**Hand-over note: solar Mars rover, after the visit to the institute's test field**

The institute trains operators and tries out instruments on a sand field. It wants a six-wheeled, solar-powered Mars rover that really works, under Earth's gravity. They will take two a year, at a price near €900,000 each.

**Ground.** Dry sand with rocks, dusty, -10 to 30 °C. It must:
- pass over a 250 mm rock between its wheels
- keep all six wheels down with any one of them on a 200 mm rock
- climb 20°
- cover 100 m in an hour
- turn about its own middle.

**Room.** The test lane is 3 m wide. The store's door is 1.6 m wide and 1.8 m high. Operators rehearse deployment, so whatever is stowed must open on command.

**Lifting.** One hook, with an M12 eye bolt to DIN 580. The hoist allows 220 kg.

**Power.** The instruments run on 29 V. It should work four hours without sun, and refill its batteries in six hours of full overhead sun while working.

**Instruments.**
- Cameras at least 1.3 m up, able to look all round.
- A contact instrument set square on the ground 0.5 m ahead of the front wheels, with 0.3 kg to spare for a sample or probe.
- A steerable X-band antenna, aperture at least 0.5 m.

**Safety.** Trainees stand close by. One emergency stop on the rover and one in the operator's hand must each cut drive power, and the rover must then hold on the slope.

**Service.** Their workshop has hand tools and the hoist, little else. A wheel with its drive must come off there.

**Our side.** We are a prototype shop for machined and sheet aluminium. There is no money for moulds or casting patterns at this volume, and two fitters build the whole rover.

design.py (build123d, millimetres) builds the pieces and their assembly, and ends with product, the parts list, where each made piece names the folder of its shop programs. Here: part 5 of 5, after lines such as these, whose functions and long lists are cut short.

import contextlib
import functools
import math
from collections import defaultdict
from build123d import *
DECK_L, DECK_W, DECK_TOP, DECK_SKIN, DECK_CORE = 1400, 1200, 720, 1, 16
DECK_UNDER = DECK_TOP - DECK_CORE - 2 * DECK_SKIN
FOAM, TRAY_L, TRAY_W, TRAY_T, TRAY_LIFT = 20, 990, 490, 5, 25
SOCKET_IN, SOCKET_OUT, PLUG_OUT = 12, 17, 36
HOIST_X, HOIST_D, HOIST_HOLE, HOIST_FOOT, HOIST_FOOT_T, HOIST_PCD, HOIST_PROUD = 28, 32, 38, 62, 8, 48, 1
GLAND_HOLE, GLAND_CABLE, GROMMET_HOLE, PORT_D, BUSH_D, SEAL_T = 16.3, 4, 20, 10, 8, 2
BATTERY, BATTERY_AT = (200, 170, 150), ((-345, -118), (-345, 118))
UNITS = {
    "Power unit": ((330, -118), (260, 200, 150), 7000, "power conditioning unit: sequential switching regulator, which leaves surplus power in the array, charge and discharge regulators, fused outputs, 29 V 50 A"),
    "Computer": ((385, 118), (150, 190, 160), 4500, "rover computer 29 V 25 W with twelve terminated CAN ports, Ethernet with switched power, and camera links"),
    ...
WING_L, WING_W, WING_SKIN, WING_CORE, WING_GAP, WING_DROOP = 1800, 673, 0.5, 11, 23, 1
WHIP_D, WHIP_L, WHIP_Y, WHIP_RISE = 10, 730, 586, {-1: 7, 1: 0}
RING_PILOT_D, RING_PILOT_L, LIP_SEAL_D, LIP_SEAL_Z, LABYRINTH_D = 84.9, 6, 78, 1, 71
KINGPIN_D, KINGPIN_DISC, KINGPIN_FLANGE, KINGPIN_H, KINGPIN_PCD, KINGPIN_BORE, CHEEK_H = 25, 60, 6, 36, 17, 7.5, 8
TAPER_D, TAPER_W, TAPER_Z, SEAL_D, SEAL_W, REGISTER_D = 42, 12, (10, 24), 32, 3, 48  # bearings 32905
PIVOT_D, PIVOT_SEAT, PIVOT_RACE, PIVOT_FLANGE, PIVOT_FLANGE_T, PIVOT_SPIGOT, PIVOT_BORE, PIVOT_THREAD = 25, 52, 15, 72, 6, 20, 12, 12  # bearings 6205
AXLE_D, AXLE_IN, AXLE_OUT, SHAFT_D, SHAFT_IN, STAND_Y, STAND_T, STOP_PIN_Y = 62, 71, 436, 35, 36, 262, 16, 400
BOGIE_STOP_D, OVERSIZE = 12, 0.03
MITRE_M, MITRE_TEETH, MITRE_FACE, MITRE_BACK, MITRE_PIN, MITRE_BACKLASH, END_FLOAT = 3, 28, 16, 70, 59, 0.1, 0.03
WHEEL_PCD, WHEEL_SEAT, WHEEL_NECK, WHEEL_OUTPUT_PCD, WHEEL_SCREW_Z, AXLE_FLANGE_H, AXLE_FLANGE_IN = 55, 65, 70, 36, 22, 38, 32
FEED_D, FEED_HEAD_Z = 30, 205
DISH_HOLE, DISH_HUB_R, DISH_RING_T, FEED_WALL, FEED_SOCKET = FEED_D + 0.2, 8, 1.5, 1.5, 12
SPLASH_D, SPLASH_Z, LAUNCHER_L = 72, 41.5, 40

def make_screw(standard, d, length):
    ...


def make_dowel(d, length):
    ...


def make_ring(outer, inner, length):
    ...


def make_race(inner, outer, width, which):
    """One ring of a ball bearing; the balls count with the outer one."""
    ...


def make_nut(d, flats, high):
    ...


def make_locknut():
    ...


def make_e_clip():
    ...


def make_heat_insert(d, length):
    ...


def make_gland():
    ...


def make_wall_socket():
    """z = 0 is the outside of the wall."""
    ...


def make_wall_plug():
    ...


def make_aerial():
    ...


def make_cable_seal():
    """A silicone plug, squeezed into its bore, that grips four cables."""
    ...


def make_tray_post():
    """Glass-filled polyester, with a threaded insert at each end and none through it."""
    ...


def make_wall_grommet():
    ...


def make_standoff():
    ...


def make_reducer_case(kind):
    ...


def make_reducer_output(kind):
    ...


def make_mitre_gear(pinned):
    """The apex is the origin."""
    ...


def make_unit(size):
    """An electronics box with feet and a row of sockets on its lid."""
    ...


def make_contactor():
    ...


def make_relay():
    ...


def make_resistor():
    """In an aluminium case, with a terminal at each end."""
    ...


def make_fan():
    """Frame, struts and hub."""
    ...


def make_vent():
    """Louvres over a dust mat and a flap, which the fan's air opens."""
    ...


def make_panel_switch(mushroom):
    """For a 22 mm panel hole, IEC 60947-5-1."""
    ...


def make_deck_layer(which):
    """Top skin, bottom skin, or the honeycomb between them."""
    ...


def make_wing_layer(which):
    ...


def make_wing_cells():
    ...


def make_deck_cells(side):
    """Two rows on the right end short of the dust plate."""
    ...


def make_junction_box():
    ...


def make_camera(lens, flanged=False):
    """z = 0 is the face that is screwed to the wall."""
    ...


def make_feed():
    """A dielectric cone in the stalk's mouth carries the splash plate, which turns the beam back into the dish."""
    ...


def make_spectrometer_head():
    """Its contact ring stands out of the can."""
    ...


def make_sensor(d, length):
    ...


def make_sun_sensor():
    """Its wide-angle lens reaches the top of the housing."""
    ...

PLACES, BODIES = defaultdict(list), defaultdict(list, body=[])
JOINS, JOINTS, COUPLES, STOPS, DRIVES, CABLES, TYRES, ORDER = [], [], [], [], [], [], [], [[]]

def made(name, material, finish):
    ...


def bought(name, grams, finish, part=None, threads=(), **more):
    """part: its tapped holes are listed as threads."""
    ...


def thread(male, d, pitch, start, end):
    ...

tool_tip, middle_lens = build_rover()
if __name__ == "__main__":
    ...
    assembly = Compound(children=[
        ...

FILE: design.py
        *[place * make_race(WHEEL_SEAT, 85, 10, "outer") for place in PLACES["Hub bearing outer ring"]],  # Hub bearing outer ring
        *[place * make_race(SHAFT_D, 55, 10, "inner") for place in PLACES["Rocker bearing inner ring"]],  # Rocker bearing inner ring
        *[place * make_race(SHAFT_D, 55, 10, "outer") for place in PLACES["Rocker bearing outer ring"]],  # Rocker bearing outer ring
        *[place * make_race(PIVOT_D, PIVOT_SEAT, PIVOT_RACE, "inner") for place in PLACES["Bogie bearing inner ring"]],  # Bogie bearing inner ring
        *[place * make_race(PIVOT_D, PIVOT_SEAT, PIVOT_RACE, "outer") for place in PLACES["Bogie bearing outer ring"]],  # Bogie bearing outer ring
        *[place * make_race(KINGPIN_D, TAPER_D, TAPER_W, "inner") for place in PLACES["Kingpin bearing inner ring"]],  # Kingpin bearing inner ring
        *[place * make_race(KINGPIN_D, TAPER_D, TAPER_W, "outer") for place in PLACES["Kingpin bearing outer ring"]],  # Kingpin bearing outer ring
        *[place * make_ring(LIP_SEAL_D + 0.08, WHEEL_NECK, 5) for place in PLACES["Lip seal"]],  # Lip seal
        *[place * make_ring(TAPER_D + 0.2, SEAL_D - 0.4, SEAL_W) for place in PLACES["Kingpin seal"]],  # Kingpin seal
        *[place * make_ring(AXLE_D, 46, 7) for place in PLACES["Rocker sensor"]],  # Rocker sensor
        *[place * make_ring(44, SHAFT_D + 0.04, 11) for place in PLACES["Rocker sensor ring"]],  # Rocker sensor ring
        *[place * make_ring(62, 36, 6) for place in PLACES["Bogie sensor"]],  # Bogie sensor
        *[place * make_ring(35, 30.04, 6) for place in PLACES["Bogie sensor ring"]],  # Bogie sensor ring
        *[place * make_locknut() for place in PLACES["Locknut"]],  # Locknut
        *[place * make_mitre_gear(True) for place in PLACES["Side gear"]],  # Side gear
        *[place * make_mitre_gear(False) for place in PLACES["Differential pinion"]],  # Differential pinion
        *[place * make_deck_layer("core") for place in PLACES["Deck core"]],  # Deck core
        *[place * make_wing_layer("core") for place in PLACES["Wing core"]],  # Wing core
        *[place * make_wing_cells() for place in PLACES["Wing cells"]],  # Wing cells
        *[place * make_deck_cells(-1) for place in PLACES["Right deck cells"]],  # Right deck cells
        *[place * make_deck_cells(1) for place in PLACES["Left deck cells"]],  # Left deck cells
        *[place * make_junction_box() for place in PLACES["Junction box"]],  # Junction box
        *[place * make_unit(BATTERY) for place in PLACES["Battery"]],  # Battery
        *[place * make_unit(UNITS["Power unit"][1]) for place in PLACES["Power unit"]],  # Power unit
        *[place * make_unit(UNITS["Computer"][1]) for place in PLACES["Computer"]],  # Computer
        *[place * make_unit(UNITS["Spectrometer"][1]) for place in PLACES["Spectrometer"]],  # Spectrometer
        *[place * make_unit(UNITS["Radio"][1]) for place in PLACES["Radio"]],  # Radio
        *[place * make_unit(UNITS["Transponder"][1]) for place in PLACES["Transponder"]],  # Transponder
        *[place * make_unit(UNITS["Stop receiver"][1]) for place in PLACES["Stop receiver"]],  # Stop receiver
        *[place * make_unit(UNITS["Radar"][1]) for place in PLACES["Radar"]],  # Radar
        *[place * make_unit(UNITS["Inertial unit"][1]) for place in PLACES["Inertial unit"]],  # Inertial unit
        *[place * make_unit(UNITS["Heater"][1]) for place in PLACES["Heater"]],  # Heater
        *[place * make_contactor() for place in PLACES["Contactor"]],  # Contactor
        *[place * make_relay() for place in PLACES["Precharge relay"]],  # Precharge relay
        *[place * make_resistor() for place in PLACES["Precharge resistor"]],  # Precharge resistor
        *[place * make_fan() for place in PLACES["Fan"]],  # Fan
        *[place * make_vent() for place in PLACES["Vent"]],  # Vent
        *[place * make_panel_switch(True) for place in PLACES["Stop button"]],  # Stop button
        *[place * make_panel_switch(False) for place in PLACES["Isolator"]],  # Isolator
        *[place * make_aerial() for place in PLACES["Aerial"]],  # Aerial
        *[place * make_wall_socket() for place in PLACES["Wall socket"]],  # Wall socket
        *[place * make_wall_plug() for place in PLACES["Wall plug"]],  # Wall plug
        *[place * make_nut(22, 28, 5) for place in PLACES["Switch nut"]],  # Switch nut
        *[place * make_gland() for place in PLACES["Gland"]],  # Gland
        *[place * make_nut(16, 22, 5) for place in PLACES["Gland nut"]],  # Gland nut
        *[place * make_standoff() for place in PLACES["Standoff"]],  # Standoff
        *[place * make_tray_post() for place in PLACES["Tray post"]],  # Tray post
        *[place * make_camera(40) for place in PLACES["Camera"]],  # Camera
        *[place * make_camera(9, True) for place in PLACES["Flanged camera"]],  # Flanged camera
        *[place * make_camera(45) for place in PLACES["Hazard camera"]],  # Hazard camera
        *[place * make_sun_sensor() for place in PLACES["Sun sensor"]],  # Sun sensor
        *[place * make_sensor(26, 60) for place in PLACES["Helix antenna"]],  # Helix antenna
        *[place * make_sensor(11.9, 44) for place in PLACES["Microscope"]],  # Microscope
        *[place * make_spectrometer_head() for place in PLACES["Spectrometer head"]],  # Spectrometer head
        *[place * make_sensor(19.9, 25) for place in PLACES["Contact sensor"]],  # Contact sensor
        *[place * make_feed() for place in PLACES["Feed"]],  # Feed
        *[place * make_sensor(FEED_D - 2 * FEED_WALL - 0.1, LAUNCHER_L) for place in PLACES["Launcher"]],  # Launcher
        *[place * make_sensor(WHIP_D, WHIP_L) for place in PLACES["Whip"]],  # Whip
        *[place * make_sensor(PORT_D - 0.2, 20) for place in PLACES["Dust sensor"]],  # Dust sensor
        *[place * make_ring(45, SHAFT_D + 0.1, AXLE_IN - MITRE_BACK) for place in PLACES["Gear shim"]],  # Gear shim
        *[place * make_ring(BUSH_D - 0.05, 6.5, 4) for place in PLACES["Short grommet"]],  # Short grommet
        *[place * make_ring(BUSH_D - 0.05, 5, 22) for place in PLACES["Axle grommet"]],  # Axle grommet
        *[place * make_ring(BUSH_D - 0.05, 5, 9) for place in PLACES["Head grommet"]],  # Head grommet
        *[place * make_ring(4.95, 3.5, 3) for place in PLACES["Housing grommet"]],  # Housing grommet
        *[place * make_ring(BUSH_D - 0.05, 6, 3) for place in PLACES["Lug grommet"]],  # Lug grommet
        *[place * make_ring(5.95, 4, 32) for place in PLACES["Bracket grommet"]],  # Bracket grommet
        *[place * make_ring(11.95, 8, 95) for place in PLACES["Bogie grommet"]],  # Bogie grommet
        *[place * make_ring(PORT_D - 0.1, 7, DECK_TOP - DECK_UNDER) for place in PLACES["Deck grommet"]],  # Deck grommet
        *[place * make_ring(PORT_D - 0.1, 7, WING_CORE + 2 * WING_SKIN) for place in PLACES["Wing grommet"]],  # Wing grommet
        *[place * make_wall_grommet() for place in PLACES["Wall grommet"]],  # Wall grommet
        *[place * make_dowel(6.6, 8) for place in PLACES["Blanking plug"]],  # Blanking plug
        *[place * make_dowel(12.4, 12) for place in PLACES["Hoist plug"]],  # Hoist plug
        *[place * make_ring(HOIST_HOLE + 0.6, HOIST_D - 0.6, DECK_TOP - DECK_UNDER) for place in PLACES["Hoist seal"]],  # Hoist seal
        *[place * make_cable_seal() for place in PLACES["Cable seal"]],  # Cable seal
        *[place * make_ring(16, 4.3, 1.5) for place in PLACES["End washer"]],  # End washer
        *[place * make_e_clip() for place in PLACES["Hinge clip"]],  # Hinge clip
        *[place * make_heat_insert(4, 8) for place in PLACES["Insert M4"]],  # Insert M4
        *[place * make_nut(4, 7, 3.2) for place in PLACES["Nut M4"]],  # Nut M4
        *[place * make_nut(5, 8, 4.7) for place in PLACES["Nut M5"]],  # Nut M5
        *[place * make_screw("ISO7380", 3, 8) for place in PLACES["Black screw M3x8"]],  # Black screw M3x8
        *[place * make_screw("ISO7380", 5, 16) for place in PLACES["Black screw M5x16"]],  # Black screw M5x16
        *[place * make_screw("ISO7380", 5, 20) for place in PLACES["Black screw M5x20"]],  # Black screw M5x20
        *[place * make_screw("ISO7380", 5, 25) for place in PLACES["Black screw M5x25"]],  # Black screw M5x25
        *[place * make_screw("ISO7380", 3, 8) for place in PLACES["Button screw M3x8"]],  # Button screw M3x8
        *[place * make_screw("ISO7380", 4, 8) for place in PLACES["Button screw M4x8"]],  # Button screw M4x8
        *[place * make_screw("ISO7380", 5, 12) for place in PLACES["Button screw M5x12"]],  # Button screw M5x12
        *[place * make_screw("ISO7380", 5, 16) for place in PLACES["Button screw M5x16"]],  # Button screw M5x16
        *[place * make_screw("ISO7380", 5, 20) for place in PLACES["Button screw M5x20"]],  # Button screw M5x20
        *[place * make_screw("ISO7380", 6, 16) for place in PLACES["Button screw M6x16"]],  # Button screw M6x16
        *[place * make_screw("ISO10642", 5, 20) for place in PLACES["Countersunk screw M5x20"]],  # Countersunk screw M5x20
        *[place * make_screw("ISO4762", 2.5, 16) for place in PLACES["Screw M2.5x16"]],  # Screw M2.5x16
        *[place * make_screw("ISO4762", 3, 6) for place in PLACES["Screw M3x6"]],  # Screw M3x6
        *[place * make_screw("ISO4762", 3, 10) for place in PLACES["Screw M3x10"]],  # Screw M3x10
        *[place * make_screw("ISO4762", 3, 16) for place in PLACES["Screw M3x16"]],  # Screw M3x16
        *[place * make_screw("ISO4762", 3, 20) for place in PLACES["Screw M3x20"]],  # Screw M3x20
        *[place * make_screw("ISO4762", 3, 30) for place in PLACES["Screw M3x30"]],  # Screw M3x30
        *[place * make_screw("ISO4762", 4, 10) for place in PLACES["Screw M4x10"]],  # Screw M4x10
        *[place * make_screw("ISO4762", 4, 16) for place in PLACES["Screw M4x16"]],  # Screw M4x16
        *[place * make_screw("ISO4762", 4, 20) for place in PLACES["Screw M4x20"]],  # Screw M4x20
        *[place * make_screw("ISO4762", 4, 30) for place in PLACES["Screw M4x30"]],  # Screw M4x30
        *[place * make_screw("ISO4762", 4, 35) for place in PLACES["Screw M4x35"]],  # Screw M4x35
        *[place * make_screw("ISO4762", 5, 10) for place in PLACES["Screw M5x10"]],  # Screw M5x10
        *[place * make_screw("ISO4762", 5, 12) for place in PLACES["Screw M5x12"]],  # Screw M5x12
        *[place * make_screw("ISO4762", 5, 16) for place in PLACES["Screw M5x16"]],  # Screw M5x16
        *[place * make_screw("ISO4762", 5, 30) for place in PLACES["Screw M5x30"]],  # Screw M5x30
        *[place * make_screw("ISO4762", 5, 35) for place in PLACES["Screw M5x35"]],  # Screw M5x35
        *[place * make_screw("ISO4762", 6, 20) for place in PLACES["Screw M6x20"]],  # Screw M6x20
        *[place * make_screw("ISO4762", 6, 25) for place in PLACES["Screw M6x25"]],  # Screw M6x25
        *[place * make_screw("ISO4762", 6, 50) for place in PLACES["Screw M6x50"]],  # Screw M6x50
        *[place * make_screw("ISO4762", 6, 60) for place in PLACES["Screw M6x60"]],  # Screw M6x60
        *[place * make_screw("ISO4762", 8, 25) for place in PLACES["Screw M8x25"]],  # Screw M8x25
        *[place * make_screw("ISO4762", 8, 40) for place in PLACES["Screw M8x40"]],  # Screw M8x40
        *[place * make_dowel(4.01, 10) for place in PLACES["Pin 4x10"]],  # Pin 4x10
        *[place * make_dowel(4, 36) for place in PLACES["Pin 4x36"]],  # Pin 4x36
        *[place * make_dowel(4, 40) for place in PLACES["Pin 4x40"]],  # Pin 4x40
        *[place * make_dowel(5, 50) for place in PLACES["Pin 5x50"]],  # Pin 5x50
        *[place * make_dowel(6 + OVERSIZE, 18) for place in PLACES["Pin 6x18"]],  # Pin 6x18
        *[place * make_dowel(6.01, 20) for place in PLACES["Pin 6x20"]],  # Pin 6x20
        *[place * make_dowel(8 + OVERSIZE, 20) for place in PLACES["Pin 8x20"]],  # Pin 8x20
        *[place * make_dowel(8 + OVERSIZE, 50) for place in PLACES["Pin 8x50"]],  # Pin 8x50
        *[place * make_dowel(8, 60) for place in PLACES["Pin 8x60"]],  # Pin 8x60
        *[place * make_dowel(10 + OVERSIZE, 70) for place in PLACES["Pin 10x70"]],  # Pin 10x70
        *[place * make_dowel(12 + OVERSIZE, 70) for place in PLACES["Pin 12x70"]],  # Pin 12x70
    ])

    product = {
        "name": "Six-wheeled solar Mars rover",
        "yearly": 2,
        # Screws are class 10.9 or better; they and the locknuts are set with thread locker. "glue" is toughened epoxy on
        # tubes, panels and covers, and retaining compound, which lets go with heat, on the motors' shafts and the sensors.
        # The reducers have the outer sizes of their class; no one maker's hole pattern is followed
        "pieces": {
            "Tub": made("Tub", "aluminium 5052-H32", "polished aluminium"),
            "Front wall": made("Front wall", "aluminium 5052-H32", "polished aluminium"),
            "Rear wall": made("Rear wall", "aluminium 5052-H32", "polished aluminium"),
            "Front insulation": made("Front insulation", "foam", "#d8b45a plastic"),
            "Rear insulation": made("Rear insulation", "foam", "#d8b45a plastic"),
            "Side insulation": made("Side insulation", "foam", "#d8b45a plastic"),
            "Floor insulation": made("Floor insulation", "foam", "#d8b45a plastic"),
            "Lid insulation": made("Lid insulation", "foam", "#d8b45a plastic"),
            "Shoulder doubler": made("Shoulder doubler", "aluminium 6061-T6", "aluminium"),
            "Shoulder insulation": made("Shoulder insulation", "foam", "#d8b45a plastic"),
            "Axle seal": made("Axle seal", "silicone", "black rubber"),
            "Tray": made("Tray", "aluminium 6061-T6", "aluminium"),
            "Distribution board": made("Distribution board", "FR4", "green"),
            "Driver board": made("Driver board", "FR4", "green"),
            "Axle stand": made("Axle stand", "aluminium 6061-T6", "aluminium"),
            "Axle cap": made("Axle cap", "aluminium 6061-T6", "aluminium"),
            "Axle tube": made("Axle tube", "aluminium 6061-T6", "aluminium"),
            "Rocker shaft": made("Rocker shaft", "alloy steel 42CrMo4", "blackened steel"),
            "Differential case": made("Differential case", "aluminium 6061-T6", "aluminium"),
            "Differential lid": made("Differential lid", "aluminium 6061-T6", "aluminium"),
            "Differential floor": made("Differential floor", "aluminium 5052-H32", "aluminium"),
            "Hoist post": made("Hoist post", "stainless steel 303", "stainless steel"),
            "Pinion stub": made("Pinion stub", "stainless steel 303", "stainless steel"),
            "Pinion bush": made("Pinion bush", "phosphor bronze", "bronze"),
            "Rocker hub": made("Rocker hub", "aluminium 6061-T6", "aluminium"),
            "Front arm": made("Front arm", "aluminium 6061-T6", "polished aluminium"),
            "Right rear arm": made("Right rear arm", "aluminium 6061-T6", "polished aluminium"),
            "Left rear arm": made("Left rear arm", "aluminium 6061-T6", "polished aluminium"),
            "Bogie housing": made("Bogie housing", "aluminium 6061-T6", "aluminium"),
            "Bogie pin": made("Bogie pin", "alloy steel 42CrMo4", "blackened steel"),
            "Bogie spacer": made("Bogie spacer", "stainless steel 303", "stainless steel"),
            "Bogie block": made("Bogie block", "aluminium 6061-T6", "aluminium"),
            "Bogie tube": made("Bogie tube", "aluminium 6061-T6", "polished aluminium"),
            "Middle post": made("Middle post", "aluminium 6061-T6", "polished aluminium"),
            "Kingpin": made("Kingpin", "alloy steel 42CrMo4", "nickel"),
            "Kingpin housing": made("Kingpin housing", "aluminium 6061-T6", "polished aluminium"),
            "Wheel bracket": made("Wheel bracket", "aluminium 7075-T6", "polished aluminium"),
            "Bracket cover": made("Bracket cover", "aluminium 5052-H32", "polished aluminium"),
            "Axle flange": made("Axle flange", "aluminium 6061-T6", "aluminium"),
            "Wheel housing": made("Wheel housing", "aluminium 6061-T6", "aluminium"),
            "Wheel hub": made("Wheel hub", "aluminium 6061-T6", "aluminium"),
            "Spoke ring": made("Spoke ring", "aluminium 6061-T6", "aluminium"),
            "Spoke": made("Spoke", "aluminium 5052-H32", "aluminium"),
            "Rim": made("Rim", "aluminium 5052-H32", "aluminium"),
            "Rim hoop": made("Rim hoop", "aluminium 5052-H32", "aluminium"),
            "Rim ring": made("Rim ring", "aluminium 5052-H32", "aluminium"),
            "Grouser": made("Grouser", "aluminium 5052-H32", "aluminium"),
            "Lug housing": made("Lug housing", "aluminium 6061-T6", "polished aluminium"),
            "Large lug housing": made("Large lug housing", "aluminium 6061-T6", "polished aluminium"),
            "Plain housing": made("Plain housing", "aluminium 6061-T6", "polished aluminium"),
            "Bearing shield": made("Bearing shield", "aluminium 6061-T6", "aluminium"),
            "Rotor shaft": made("Rotor shaft", "stainless steel 303", "stainless steel"),
            "Guard tube": made("Guard tube", "stainless steel 304", "stainless steel"),
            "Long guard tube": made("Long guard tube", "stainless steel 304", "stainless steel"),
            "Guard bush": made("Guard bush", "acetal (POM)", "white plastic"),
            "Flat cap": made("Flat cap", "aluminium 6061-T6", "polished aluminium"),
            "Port cap": made("Port cap", "aluminium 6061-T6", "polished aluminium"),
            "Steering cap": made("Steering cap", "aluminium 6061-T6", "polished aluminium"),
            "Deck top skin": made("Deck top skin", "aluminium 5052-H32", "aluminium"),
            "Deck bottom skin": made("Deck bottom skin", "aluminium 5052-H32", "aluminium"),
            "Wing skin": made("Wing skin", "aluminium 5052-H32", "aluminium"),
            "Wing bottom skin": made("Wing bottom skin", "aluminium 5052-H32", "aluminium"),
            "Tapped insert": made("Tapped insert", "aluminium 6061-T6", "aluminium"),
            "Deck insert": made("Deck insert", "aluminium 6061-T6", "aluminium"),
            "Wing insert": made("Wing insert", "aluminium 6061-T6", "aluminium"),
            "Tapped wing insert": made("Tapped wing insert", "aluminium 6061-T6", "aluminium"),
            "Front rail": made("Front rail", "aluminium 6061-T6", "polished aluminium"),
            "Drive rail": made("Drive rail", "aluminium 6061-T6", "polished aluminium"),
            "Right rear rail": made("Right rear rail", "aluminium 6061-T6", "polished aluminium"),
            "Left rear rail": made("Left rear rail", "aluminium 6061-T6", "polished aluminium"),
            "Wing rail": made("Wing rail", "aluminium 6061-T6", "polished aluminium"),
            "Driven wing rail": made("Driven wing rail", "aluminium 6061-T6", "polished aluminium"),
            "Hinge pin": made("Hinge pin", "stainless steel 303", "stainless steel"),
            "Hinge bush": made("Hinge bush", "phosphor bronze", "bronze"),
            "Hinge gear": made("Hinge gear", "alloy steel 42CrMo4", "blackened steel"),
            "Wing pinion": made("Wing pinion", "alloy steel 42CrMo4", "blackened steel"),
            "Drive bracket": made("Drive bracket", "aluminium 6061-T6", "aluminium"),
            "Gear guard": made("Gear guard", "PA12", "#c9ccd0 paint"),
            "Pedestal": made("Pedestal", "aluminium 6061-T6", "polished aluminium"),
            "Mast knuckle": made("Mast knuckle", "aluminium 6061-T6", "polished aluminium"),
            "Pan column": made("Pan column", "aluminium 6061-T6", "polished aluminium"),
            "Mast foot": made("Mast foot", "aluminium 6061-T6", "polished aluminium"),
            "Mast tube": made("Mast tube", "aluminium 6061-T6", "polished aluminium"),
            "Mast top": made("Mast top", "aluminium 6061-T6", "polished aluminium"),
            "Head bracket": made("Head bracket", "aluminium 6061-T6", "polished aluminium"),
            "Head": made("Head", "aluminium 6061-T6", "polished aluminium"),
            "Head cover": made("Head cover", "aluminium 5052-H32", "polished aluminium"),
            "Head end frame": made("Head end frame", "aluminium 5052-H32", "polished aluminium"),
            "Bezel": made("Bezel", "aluminium 5052-H32", "polished aluminium"),
            "Long hood": made("Long hood", "aluminium 6061-T6", "polished aluminium"),
            "Wide hood": made("Wide hood", "aluminium 6061-T6", "polished aluminium"),
            "Short hood": made("Short hood", "aluminium 6061-T6", "polished aluminium"),
            "Gimbal base": made("Gimbal base", "aluminium 6061-T6", "polished aluminium"),
            "Yoke": made("Yoke", "aluminium 6061-T6", "polished aluminium"),
            "Boom": made("Boom", "aluminium 6061-T6", "polished aluminium"),
            "Saddle": made("Saddle", "aluminium 6061-T6", "polished aluminium"),
            "Dish hub": made("Dish hub", "aluminium 5052-H32", "#c9a227 paint"),
            "Reflector": made("Reflector", "aluminium 5052-H32", "white paint"),
            "Dish ring": made("Dish ring", "aluminium 5052-H32", "#c9a227 paint"),
            "Dish rib": made("Dish rib", "aluminium 5052-H32", "#c9a227 paint"),
            "Feed stalk": made("Feed stalk", "aluminium 6061-T6", "white paint"),
            "Feed collar": made("Feed collar", "aluminium 6061-T6", "white paint"),
            "Feed head": made("Feed head", "PA12", "white paint"),
            "Dish rest": made("Dish rest", "aluminium 6061-T6", "polished aluminium"),
            "Shoulder socket": made("Shoulder socket", "aluminium 6061-T6", "polished aluminium"),
            "Upper arm tube": made("Upper arm tube", "aluminium 6061-T6", "polished aluminium"),
            "Elbow yoke": made("Elbow yoke", "aluminium 6061-T6", "polished aluminium"),
            "Forearm tube": made("Forearm tube", "aluminium 6061-T6", "polished aluminium"),
            "Tool bracket": made("Tool bracket", "aluminium 6061-T6", "polished aluminium"),
            "Tool body": made("Tool body", "PA12", "#c9ccd0 paint"),
            "Tool can": made("Tool can", "aluminium 6061-T6", "polished aluminium"),
            "Sun sensor stand": made("Sun sensor stand", "PA12", "white paint"),
            "Sun sensor housing": made("Sun sensor housing", "PA12", "#e0ad2e paint"),
            "Antenna stem": made("Antenna stem", "aluminium 6061-T6", "white paint"),
            "Radome": made("Radome", "PA12", "white paint"),
            "Dust plate": made("Dust plate", "PA12", "#c9ccd0 paint"),
            "Hazard housing": made("Hazard housing", "PA12", "black paint"),
            "Strain wave reducer case": bought("strain wave reducer size 14, 100:1, 5.4 N m, 19 peak, hollow, with cross-roller bearing and lip seal", 190, "stainless steel"),

            "Strain wave reducer output": bought("strain wave reducer size 14, 100:1, 5.4 N m, 19 peak, hollow, with cross-roller bearing and lip seal", 85, "steel", make_reducer_output("Strain wave")),
            "Strain wave reducer input": bought("strain wave reducer size 14, 100:1, 5.4 N m, 19 peak, hollow, with cross-roller bearing and lip seal", 35, "steel"),
            "Large strain wave reducer case": bought("strain wave reducer size 17, 100:1, 16 N m, 37 peak, hollow, with cross-roller bearing and lip seal", 270, "stainless steel"),
            "Large strain wave reducer output": bought("strain wave reducer size 17, 100:1, 16 N m, 37 peak, hollow, with cross-roller bearing and lip seal", 140, "steel", make_reducer_output("Large strain wave")),
            "Large strain wave reducer input": bought("strain wave reducer size 17, 100:1, 16 N m, 37 peak, hollow, with cross-roller bearing and lip seal", 50, "steel"),
            "Steering reducer case": bought("strain wave reducer set size 17, 100:1, 16 N m, 37 peak, hollow", 170, "stainless steel"),
            "Steering reducer output": bought("strain wave reducer set size 17, 100:1, 16 N m, 37 peak, hollow", 45, "steel", make_reducer_output("Steering")),
            "Steering reducer input": bought("strain wave reducer set size 17, 100:1, 16 N m, 37 peak, hollow", 50, "steel"),
            "Planetary reducer case": bought("planetary reducer 54 mm, 343:1, 30 N m, 45 peak, hollow, flange output with bearings and lip seal", 430, "stainless steel"),
            "Planetary reducer output": bought("planetary reducer 54 mm, 343:1, 30 N m, 45 peak, hollow, flange output with bearings and lip seal", 280, "steel", make_reducer_output("Planetary")),
            "Planetary reducer input": bought("planetary reducer 54 mm, 343:1, 30 N m, 45 peak, hollow, flange output with bearings and lip seal", 9, "steel"),
            "Wing planetary reducer case": bought("planetary reducer 54 mm, 343:1, 30 N m, 45 peak, keyed shaft with bearings and lip seal", 450, "stainless steel", make_reducer_case("Wing planetary")),
            "Wing planetary reducer output": bought("planetary reducer 54 mm, 343:1, 30 N m, 45 peak, keyed shaft with bearings and lip seal", 260, "steel", make_reducer_output("Wing planetary")),
            "Wing planetary reducer input": bought("planetary reducer 54 mm, 343:1, 30 N m, 45 peak, keyed shaft with bearings and lip seal", 9, "steel"),
            "Wheel reducer case": bought("strain wave reducer size 20 with planetary input stage, 300:1, 40 N m, 82 peak", 700, "stainless steel", make_reducer_case("Wheel")),
            "Wheel reducer output": bought("strain wave reducer size 20 with planetary input stage, 300:1, 40 N m, 82 peak", 165, "steel", make_reducer_output("Wheel")),
            "Wheel reducer input": bought("strain wave reducer size 20 with planetary input stage, 300:1, 40 N m, 82 peak", 220, "steel"),
            "Stator": bought("frameless brushless motor 38 x 17 with three linear Hall sensors, 29 V 25 W, 0.2 N m at 0.9 A, 0.45 N m at 2 A", 62, "copper"),
            "Rotor": bought("frameless brushless motor 38 x 17 with three linear Hall sensors, 29 V 25 W, 0.2 N m at 0.9 A, 0.45 N m at 2 A", 27, "blackened steel"),
            "Brake": bought("power-off brake 25 mm, 24 V 3 W, 0.3 N m", 22, "blackened steel"),
            "Brake disc": bought("power-off brake 25 mm, 24 V 3 W, 0.3 N m", 4, "steel"),
            "Joint ring": bought("ring magnet N42, 12 x 7 x 4, magnetised across", 2.2, "nickel"),
            "Wave washer": bought("wave washer for a 19 mm bearing, 18.7 x 15 x 0.2, free height 2.2, 50 N at 1.0", 0.15, "steel", material="spring steel", flexible=True),
            "Rotor bearing inner ring": {"bought": "BEARING 6800"},
            "Rotor bearing outer ring": {"bought": "BEARING 6800"},
            "Hub bearing inner ring": bought("angular contact ball bearing 71813, matched back to back, 65 x 85 x 10", 50, "steel"),
            "Hub bearing outer ring": bought("angular contact ball bearing 71813, matched back to back, 65 x 85 x 10", 76, "steel"),
            "Rocker bearing inner ring": bought("sealed ball bearing 6907, 35 x 55 x 10", 27, "steel"),
            "Rocker bearing outer ring": bought("sealed ball bearing 6907, 35 x 55 x 10", 48, "steel"),
            "Bogie bearing inner ring": {"bought": "BEARING 6205"},
            "Bogie bearing outer ring": {"bought": "BEARING 6205"},
            "Kingpin bearing inner ring": bought("taper roller bearing 32905, 25 x 42 x 12", 22, "steel"),
            "Kingpin bearing outer ring": bought("taper roller bearing 32905, 25 x 42 x 12", 42, "steel"),
            "Lip seal": bought("spring-loaded PTFE lip seal 70 x 78 x 5", 9, "white plastic", material="PTFE"),
            "Kingpin seal": bought("silicone lip seal 32 x 42 x 3", 3, "black rubber", material="silicone"),
            "Rocker sensor": bought("ring angle sensor, bore 35, 29 V 0.3 W", 30, "black plastic"),
            "Rocker sensor ring": bought("ring angle sensor, bore 35, 29 V 0.3 W", 20, "steel"),
            "Bogie sensor": bought("ring angle sensor, bore 30, 29 V 0.3 W", 28, "black plastic"),
            "Bogie sensor ring": bought("ring angle sensor, bore 30, 29 V 0.3 W", 12, "steel"),
            "Locknut": bought("self-locking bearing nut M25 x 1.5", 34, "steel", threads=[thread(False, PIVOT_D, 1.5, (0, 0, 0), (0, 0, 10))]),
            "Side gear": bought("hardened and lapped mitre gear, module 3, 28 teeth, 0.1 backlash, bore 35 H7, cross-reamed", 640, "steel", material="case-hardening steel 16MnCr5"),
            "Differential pinion": bought("hardened and lapped mitre gear, module 3, 28 teeth, 0.1 backlash, bore 35 H7", 650, "steel", material="case-hardening steel 16MnCr5"),
            "Deck core": bought("aluminium honeycomb core 16 mm, cut to size, edges filled", 2400, "grey paint", material="aluminium honeycomb"),
            "Wing core": bought("aluminium honeycomb core 11 mm, cut to size, edges filled", 700, "black paint", material="aluminium honeycomb"),
            "Wing cells": bought("solar cell field, 640 gallium arsenide cells with cover glass, 42 V 7 A", 1100, "#4a4f66 paint"),
            "Right deck cells": bought("solar cell field, gallium arsenide cells with cover glass, 42 V 3.5 A, right", 560, "#4a4f66 paint"),
            "Left deck cells": bought("solar cell field, gallium arsenide cells with cover glass, 42 V 3.5 A, left", 560, "#4a4f66 paint"),
            "Junction box": bought("solar junction box with blocking diodes 10 A", 35, "black plastic"),
            "Battery": bought("lithium-ion battery 7s4p, 25.9 V 40 Ah, with protection, thermistor and 40 A fuse", 8500, "#2f5f9e paint"),
            "Power unit": bought(UNITS["Power unit"][3], UNITS["Power unit"][2], "black paint"),
            "Computer": bought(UNITS["Computer"][3], UNITS["Computer"][2], "black paint"),
            "Spectrometer": bought(UNITS["Spectrometer"][3], UNITS["Spectrometer"][2], "black paint"),
            "Radio": bought(UNITS["Radio"][3], UNITS["Radio"][2], "black paint"),
            "Transponder": bought(UNITS["Transponder"][3], UNITS["Transponder"][2], "black paint"),
            "Stop receiver": bought(UNITS["Stop receiver"][3], UNITS["Stop receiver"][2], "yellow paint"),
            "Radar": bought(UNITS["Radar"][3], UNITS["Radar"][2], "black paint"),
            "Inertial unit": bought(UNITS["Inertial unit"][3], UNITS["Inertial unit"][2], "black paint"),
            "Heater": bought(UNITS["Heater"][3], UNITS["Heater"][2], "black paint"),
            "Contactor": bought("DC contactor 50 A with mirror contact, coil 28 V 2 W", 190, "black plastic"),
            "Precharge relay": bought("DC relay 20 A with flange, coil 28 V 1.5 W", 40, "black plastic"),
            "Precharge resistor": bought("wirewound resistor 3.3 ohm 25 W in an aluminium case", 14, "#c9a227 paint"),
            "Fan": bought("fan 120 x 25, 28 V 6 W, 170 m3/h, with thermostat, on from 25 C", 220, "black plastic"),
            "Vent": bought("filter vent for a 120 mm fan, with louvres, dust mat and reversible non-return flap", 70, "grey plastic"),
            "Stop button": bought("emergency stop switch 22 mm, two NC contacts", 50, "red plastic", threads=[thread(True, 22, 1.5, (0, 0, 0), (0, 0, -16))]),
            "Isolator": bought("isolator switch 22 mm, 60 V DC 63 A", 70, "black plastic", threads=[thread(True, 22, 1.5, (0, 0, 0), (0, 0, -16))]),
            "Aerial": bought("stub aerial 868 MHz for a 22 mm hole", 40, "black plastic", threads=[thread(True, 22, 1.5, (0, 0, 0), (0, 0, -SOCKET_IN))]),
            "Wall socket": bought("sealed circular panel socket, power, signal and coaxial contacts, keyed", 35, "nickel", threads=[thread(True, 22, 1.5, (0, 0, 0), (0, 0, -SOCKET_IN)), thread(True, 20, 1, (0, 0, 3), (0, 0, SOCKET_OUT))]),
            "Wall plug": bought("sealed circular plug with coupling nut M20 x 1, keyed", 45, "nickel", threads=[thread(False, 20, 1, (0, 0, 5), (0, 0, SOCKET_OUT))]),
            "Switch nut": bought("panel nut M22 x 1.5", 4, "black plastic", threads=[thread(False, 22, 1.5, (0, 0, 0), (0, 0, 5))]),
            "Gland": bought("cable gland M16 x 1.5 with reducing seal", 24, "nickel", threads=[thread(True, 16, 1.5, (0, 0, 0), (0, 0, -8))]),
            "Gland nut": bought("gland locknut M16 x 1.5", 7, "nickel", threads=[thread(False, 16, 1.5, (0, 0, 0), (0, 0, 5))]),
            "Standoff": bought("hexagon standoff M3 x 12, male and female", 2, "brass", threads=[thread(True, 3, 0.5, (0, 0, 0), (0, 0, -5)), thread(False, 3, 0.5, (0, 0, 12), (0, 0, 5))]),
            "Tray post": bought("glass-filled polyester insulator post 20 x 25, with an M5 insert at each end", 16, "#8a3324 plastic", threads=[thread(False, 5, 0.8, (0, 0, z), (0, 0, abs(z - 10))) for z in (0, TRAY_LIFT)]),
            "Camera": bought("Ethernet camera module with lens and a second port, 29 V 2 W", 80, "black plastic", make_camera(40)),
            "Flanged camera": bought("Ethernet camera module with lens, flange and a second port, 29 V 2 W", 90, "black plastic", make_camera(9, True)),
            "Hazard camera": bought("camera module with 150 degree fisheye lens, 29 V 2 W", 90, "black plastic", make_camera(45)),
            "Sun sensor": bought("digital sun sensor 29 V 0.5 W", 35, "black plastic"),
            "Helix antenna": bought("UHF helix antenna", 40, "copper"),
            "Microscope": bought("probe microscope camera 12 mm with contact ring, 5 V 1 W", 15, "black plastic"),
            "Spectrometer head": bought("X-ray spectrometer head with contact ring, and Ethernet controller for the tool, 29 V 4 W", 140, "brass"),
            "Contact sensor": bought("contact and temperature sensor 20 mm, 5 V", 15, "stainless steel"),
            "Feed": bought("X-band splash-plate feed on a foam cone, for 27 mm round waveguide", 35, "white plastic"),
            "Launcher": bought("X-band coaxial launcher with polariser, for 27 mm round waveguide", 40, "brass"),
            "Whip": bought("glass-fibre whip antenna 10 x 730", 90, "white paint"),
            "Dust sensor": bought("quartz microbalance dust sensor 10 mm, 5 V", 6, "stainless steel"),
            "Gear shim": bought("shim ring DIN 988 35 x 45 x 1", 5, "steel"),
            "Short grommet": bought("nylon cable bush 8 x 6.5 x 4", 0.1, "white plastic", material="PA6"),
            "Axle grommet": bought("nylon cable bush 8 x 5 x 22", 0.7, "white plastic", material="PA6"),
            "Head grommet": bought("nylon cable bush 8 x 5 x 9", 0.3, "white plastic", material="PA6"),
            "Housing grommet": bought("nylon cable bush 5 x 3.5 x 3", 0.1, "white plastic", material="PA6"),
            "Lug grommet": bought("nylon cable bush 8 x 6 x 3", 0.1, "white plastic", material="PA6"),
            "Bracket grommet": bought("nylon cable bush 6 x 4 x 32", 0.6, "white plastic", material="PA6"),
            "Bogie grommet": bought("nylon cable bush 12 x 8 x 95", 6, "white plastic", material="PA6"),
            "Deck grommet": bought("nylon cable bush 10 x 7 x 18", 1, "white plastic", material="PA6"),
            "Wing grommet": bought("nylon cable bush 10 x 7 x 12", 0.6, "white plastic", material="PA6"),
            "Wall grommet": bought("nylon cable bush for a 20 mm hole", 1, "black plastic", material="PA6"),
            "Blanking plug": bought("silicone blanking plug for a 6 mm hole", 0.3, "grey rubber", material="silicone"),
            "Hoist plug": bought("silicone blanking plug for an M12 hole", 1.7, "grey rubber", material="silicone"),
            "Hoist seal": bought("silicone sleeve seal 32 x 38 x 18", 8, "grey rubber", material="silicone"),
            "Cable seal": bought("silicone four-hole cable seal for a 26 mm bore", 5, "grey rubber", material="silicone"),
            "End washer": bought("shaft end washer 16 x 4.3 x 1.5", 2, "steel"),
            "Hinge clip": {"bought": "DIN6799 8"},
            "Insert M4": {"bought": "INSERT M4x8"},
            "Nut M4": {"bought": "ISO4032 M4", "finish": "zinc steel"},
            "Nut M5": {"bought": "ISO4032 M5", "finish": "zinc steel"},
            "Black screw M3x8": {"bought": "ISO7380 M3x8", "finish": "blackened steel"},
            "Black screw M5x16": {"bought": "ISO7380 M5x16", "finish": "blackened steel"},
            "Black screw M5x20": {"bought": "ISO7380 M5x20", "finish": "blackened steel"},
            "Black screw M5x25": {"bought": "ISO7380 M5x25", "finish": "blackened steel"},
            "Button screw M3x8": {"bought": "ISO7380 M3x8", "finish": "zinc steel"},
            "Button screw M4x8": {"bought": "ISO7380 M4x8", "finish": "zinc steel"},
            "Button screw M5x12": {"bought": "ISO7380 M5x12", "finish": "zinc steel"},
            "Button screw M5x16": {"bought": "ISO7380 M5x16", "finish": "zinc steel"},
            "Button screw M5x20": {"bought": "ISO7380 M5x20", "finish": "zinc steel"},
            "Button screw M6x16": {"bought": "ISO7380 M6x16", "finish": "zinc steel"},
            "Countersunk screw M5x20": {"bought": "ISO10642 M5x20", "finish": "zinc steel"},
            "Screw M2.5x16": {"bought": "ISO4762 M2.5x16", "finish": "zinc steel"},
            "Screw M3x6": {"bought": "ISO4762 M3x6", "finish": "zinc steel"},
            "Screw M3x10": {"bought": "ISO4762 M3x10", "finish": "zinc steel"},
            "Screw M3x16": {"bought": "ISO4762 M3x16", "finish": "zinc steel"},
            "Screw M3x20": {"bought": "ISO4762 M3x20", "finish": "zinc steel"},
            "Screw M3x30": {"bought": "ISO4762 M3x30", "finish": "zinc steel"},
            "Screw M4x10": {"bought": "ISO4762 M4x10", "finish": "zinc steel"},
            "Screw M4x16": {"bought": "ISO4762 M4x16", "finish": "zinc steel"},
            "Screw M4x20": {"bought": "ISO4762 M4x20", "finish": "zinc steel"},
            "Screw M4x30": {"bought": "ISO4762 M4x30", "finish": "zinc steel"},
            "Screw M4x35": {"bought": "ISO4762 M4x35", "finish": "zinc steel"},
            "Screw M5x10": {"bought": "ISO4762 M5x10", "finish": "zinc steel"},
            "Screw M5x12": {"bought": "ISO4762 M5x12", "finish": "zinc steel"},
            "Screw M5x16": {"bought": "ISO4762 M5x16", "finish": "zinc steel"},
            "Screw M5x30": {"bought": "ISO4762 M5x30", "finish": "zinc steel"},
            "Screw M5x35": {"bought": "ISO4762 M5x35", "finish": "zinc steel"},
            "Screw M6x20": {"bought": "ISO4762 M6x20", "finish": "zinc steel"},
            "Screw M6x25": {"bought": "ISO4762 M6x25", "finish": "zinc steel"},
            "Screw M6x50": {"bought": "ISO4762 M6x50", "finish": "zinc steel"},
            "Screw M6x60": {"bought": "ISO4762 M6x60", "finish": "zinc steel"},
            "Screw M8x25": {"bought": "ISO4762 M8x25", "finish": "zinc steel"},
            "Screw M8x40": {"bought": "ISO4762 M8x40", "finish": "zinc steel"},
            "Pin 4x10": bought("hardened dowel pin ISO 8734 4 m6 x 10", 1.0, "steel", material="bearing steel 100Cr6"),
            "Pin 4x36": {"bought": "ISO2338 4x36"},
            "Pin 4x40": {"bought": "ISO2338 4x40"},
            "Pin 5x50": {"bought": "ISO2338 5x50"},
            "Pin 6x18": bought("hardened dowel pin 6 x 18, 0.03 oversize", 4, "steel", material="bearing steel 100Cr6"),
            "Pin 6x20": bought("hardened dowel pin ISO 8734 6 m6 x 20", 4.4, "steel", material="bearing steel 100Cr6"),
            "Pin 8x20": bought("hardened dowel pin 8 x 20, 0.03 oversize", 7.9, "steel", material="bearing steel 100Cr6"),
            "Pin 8x50": bought("hardened dowel pin 8 x 50, 0.03 oversize", 19.7, "steel", material="bearing steel 100Cr6"),
            "Pin 8x60": {"bought": "ISO2338 8x60"},
            "Pin 10x70": bought("hardened dowel pin 10 x 70, 0.03 oversize", 43.2, "steel", material="bearing steel 100Cr6"),
            "Pin 12x70": bought("hardened dowel pin 12 x 70, 0.03 oversize", 62.2, "steel", material="bearing steel 100Cr6"),
        },
        "bodies": dict(BODIES),
        "joins": JOINS,
        "joints": JOINTS,
        "stops": STOPS,
        "couples": COUPLES,
        "drives": DRIVES,
        "rolls": {"along": [1, 0, 0], "wheels": TYRES},
        "tools": [{"on": "Tool body-1", "at": tuple(tool_tip), "payload_kg": 0.3}],
        # Array rail, 42 V, 21 A in Earth's sun: four cell fields, by their junction boxes, the side sockets and the array's
        #   isolator, to the power unit.
        # Battery bus, 29 V, 48 A at the most: two 40 Ah batteries, each with its fuse, by the battery isolator to the power unit.
        #   With both isolators off, nothing beyond them is live. From the power unit, not cut by a stop: computer, spectrometer,
        #   transponder, inertial unit, radio, stop receiver, radar, heater and, looped on from its socket, the fan (grey cables,
        #   10 A, with their data pairs). Through its filters the fan moves about 70 m3/h: 190 W warm that air by 8 K.
        # Drive bus, 29 V, 37 A with every drive at its limit: power unit, two contactors in series, distribution board. The stop
        #   receiver feeds each coil by a channel of its own (yellow), and starts only if both mirror contacts say open (white).
        #   It closes the first contactor with no load; then the precharge relay, which fills the boards' 2.9 mF through 3.3 ohm
        #   across the second contactor, 9 A at the most; and 0.1 s later the second. The stop button, the operator's radio
        #   button or the loss of its signal opens all three until they are reset; the drives lose power and every brake closes.
        # Branches, 29 V, each fused on the distribution board as in BRANCHES, and each a CAN line of its own from the computer,
        #   terminated by the jumper of its last board: per side, middle wheel; front steering and front wheel; rear steering
        #   and rear wheel; wing. Then mast raise, tilt and pan; dish azimuth; dish elevation; shoulder yaw, pitch, elbow,
        #   wrist and tool pitch. Each pole has three cores and, in every plug, three contacts of 3 A: 9 A, behind 7.5 A at the
        #   most. Each driver board runs its motor (red lead), limited as in GEARING, and its brake (blue lead). It reads the
        #   rotor by the stator's Hall sensors (green lead), and the joint's own angle by the joint ring, which needs no lead.
        # Links (thin grey): Ethernet with power from the computer to the five head cameras, and to the tool's controller, which
        #   feeds the microscope and the contact sensors; microwave coaxial cable from the transponder to the dish's launcher.
        # Sensors: rocker and bogie ring sensors by the distribution board to the computer; hazard cameras and sun sensors to the
        #   computer; whips to the radar; bottle antenna to the radio; dust sensor to the spectrometer.
        "cables": CABLES,
        "order": ORDER[0],
        "show": [
            {"move": {"roll": 500, "head pan": 40, "head tilt": 20}, "seconds": 1.5},
            {"move": {"shoulder yaw": -70, "elbow": 90, "wrist": -31.6, "tool pitch": 74.4, "head pan": 0, "head tilt": 50, "dish elevation": 70}, "seconds": 2},
            {"move": {"shoulder pitch": -12.8, "right wing": 50, "left wing": 50, "dish azimuth": 40, "mast raise": -15,
                      "right front steering": 50, "left front steering": -50, "right rear steering": -50, "left rear steering": 50}, "seconds": 1.5},
            {"move": {"shoulder pitch": 0, "right wing": 0, "left wing": 0, "dish azimuth": 0, "mast raise": 0,
                      "right front steering": 0, "left front steering": 0, "right rear steering": 0, "left rear steering": 0}, "seconds": 1.5},
            {"move": {"shoulder yaw": 0, "elbow": 0, "wrist": 0, "tool pitch": 0, "head tilt": 0, "dish elevation": 0, "roll": 800}, "seconds": 2},
        ],
        "spec": {"grams": 174000, "volts": 29, "hot": {"Heater-1": 50}, "size": [None, 2636, None], "mates": [["Hoist post-1", "M12"]]},
    }
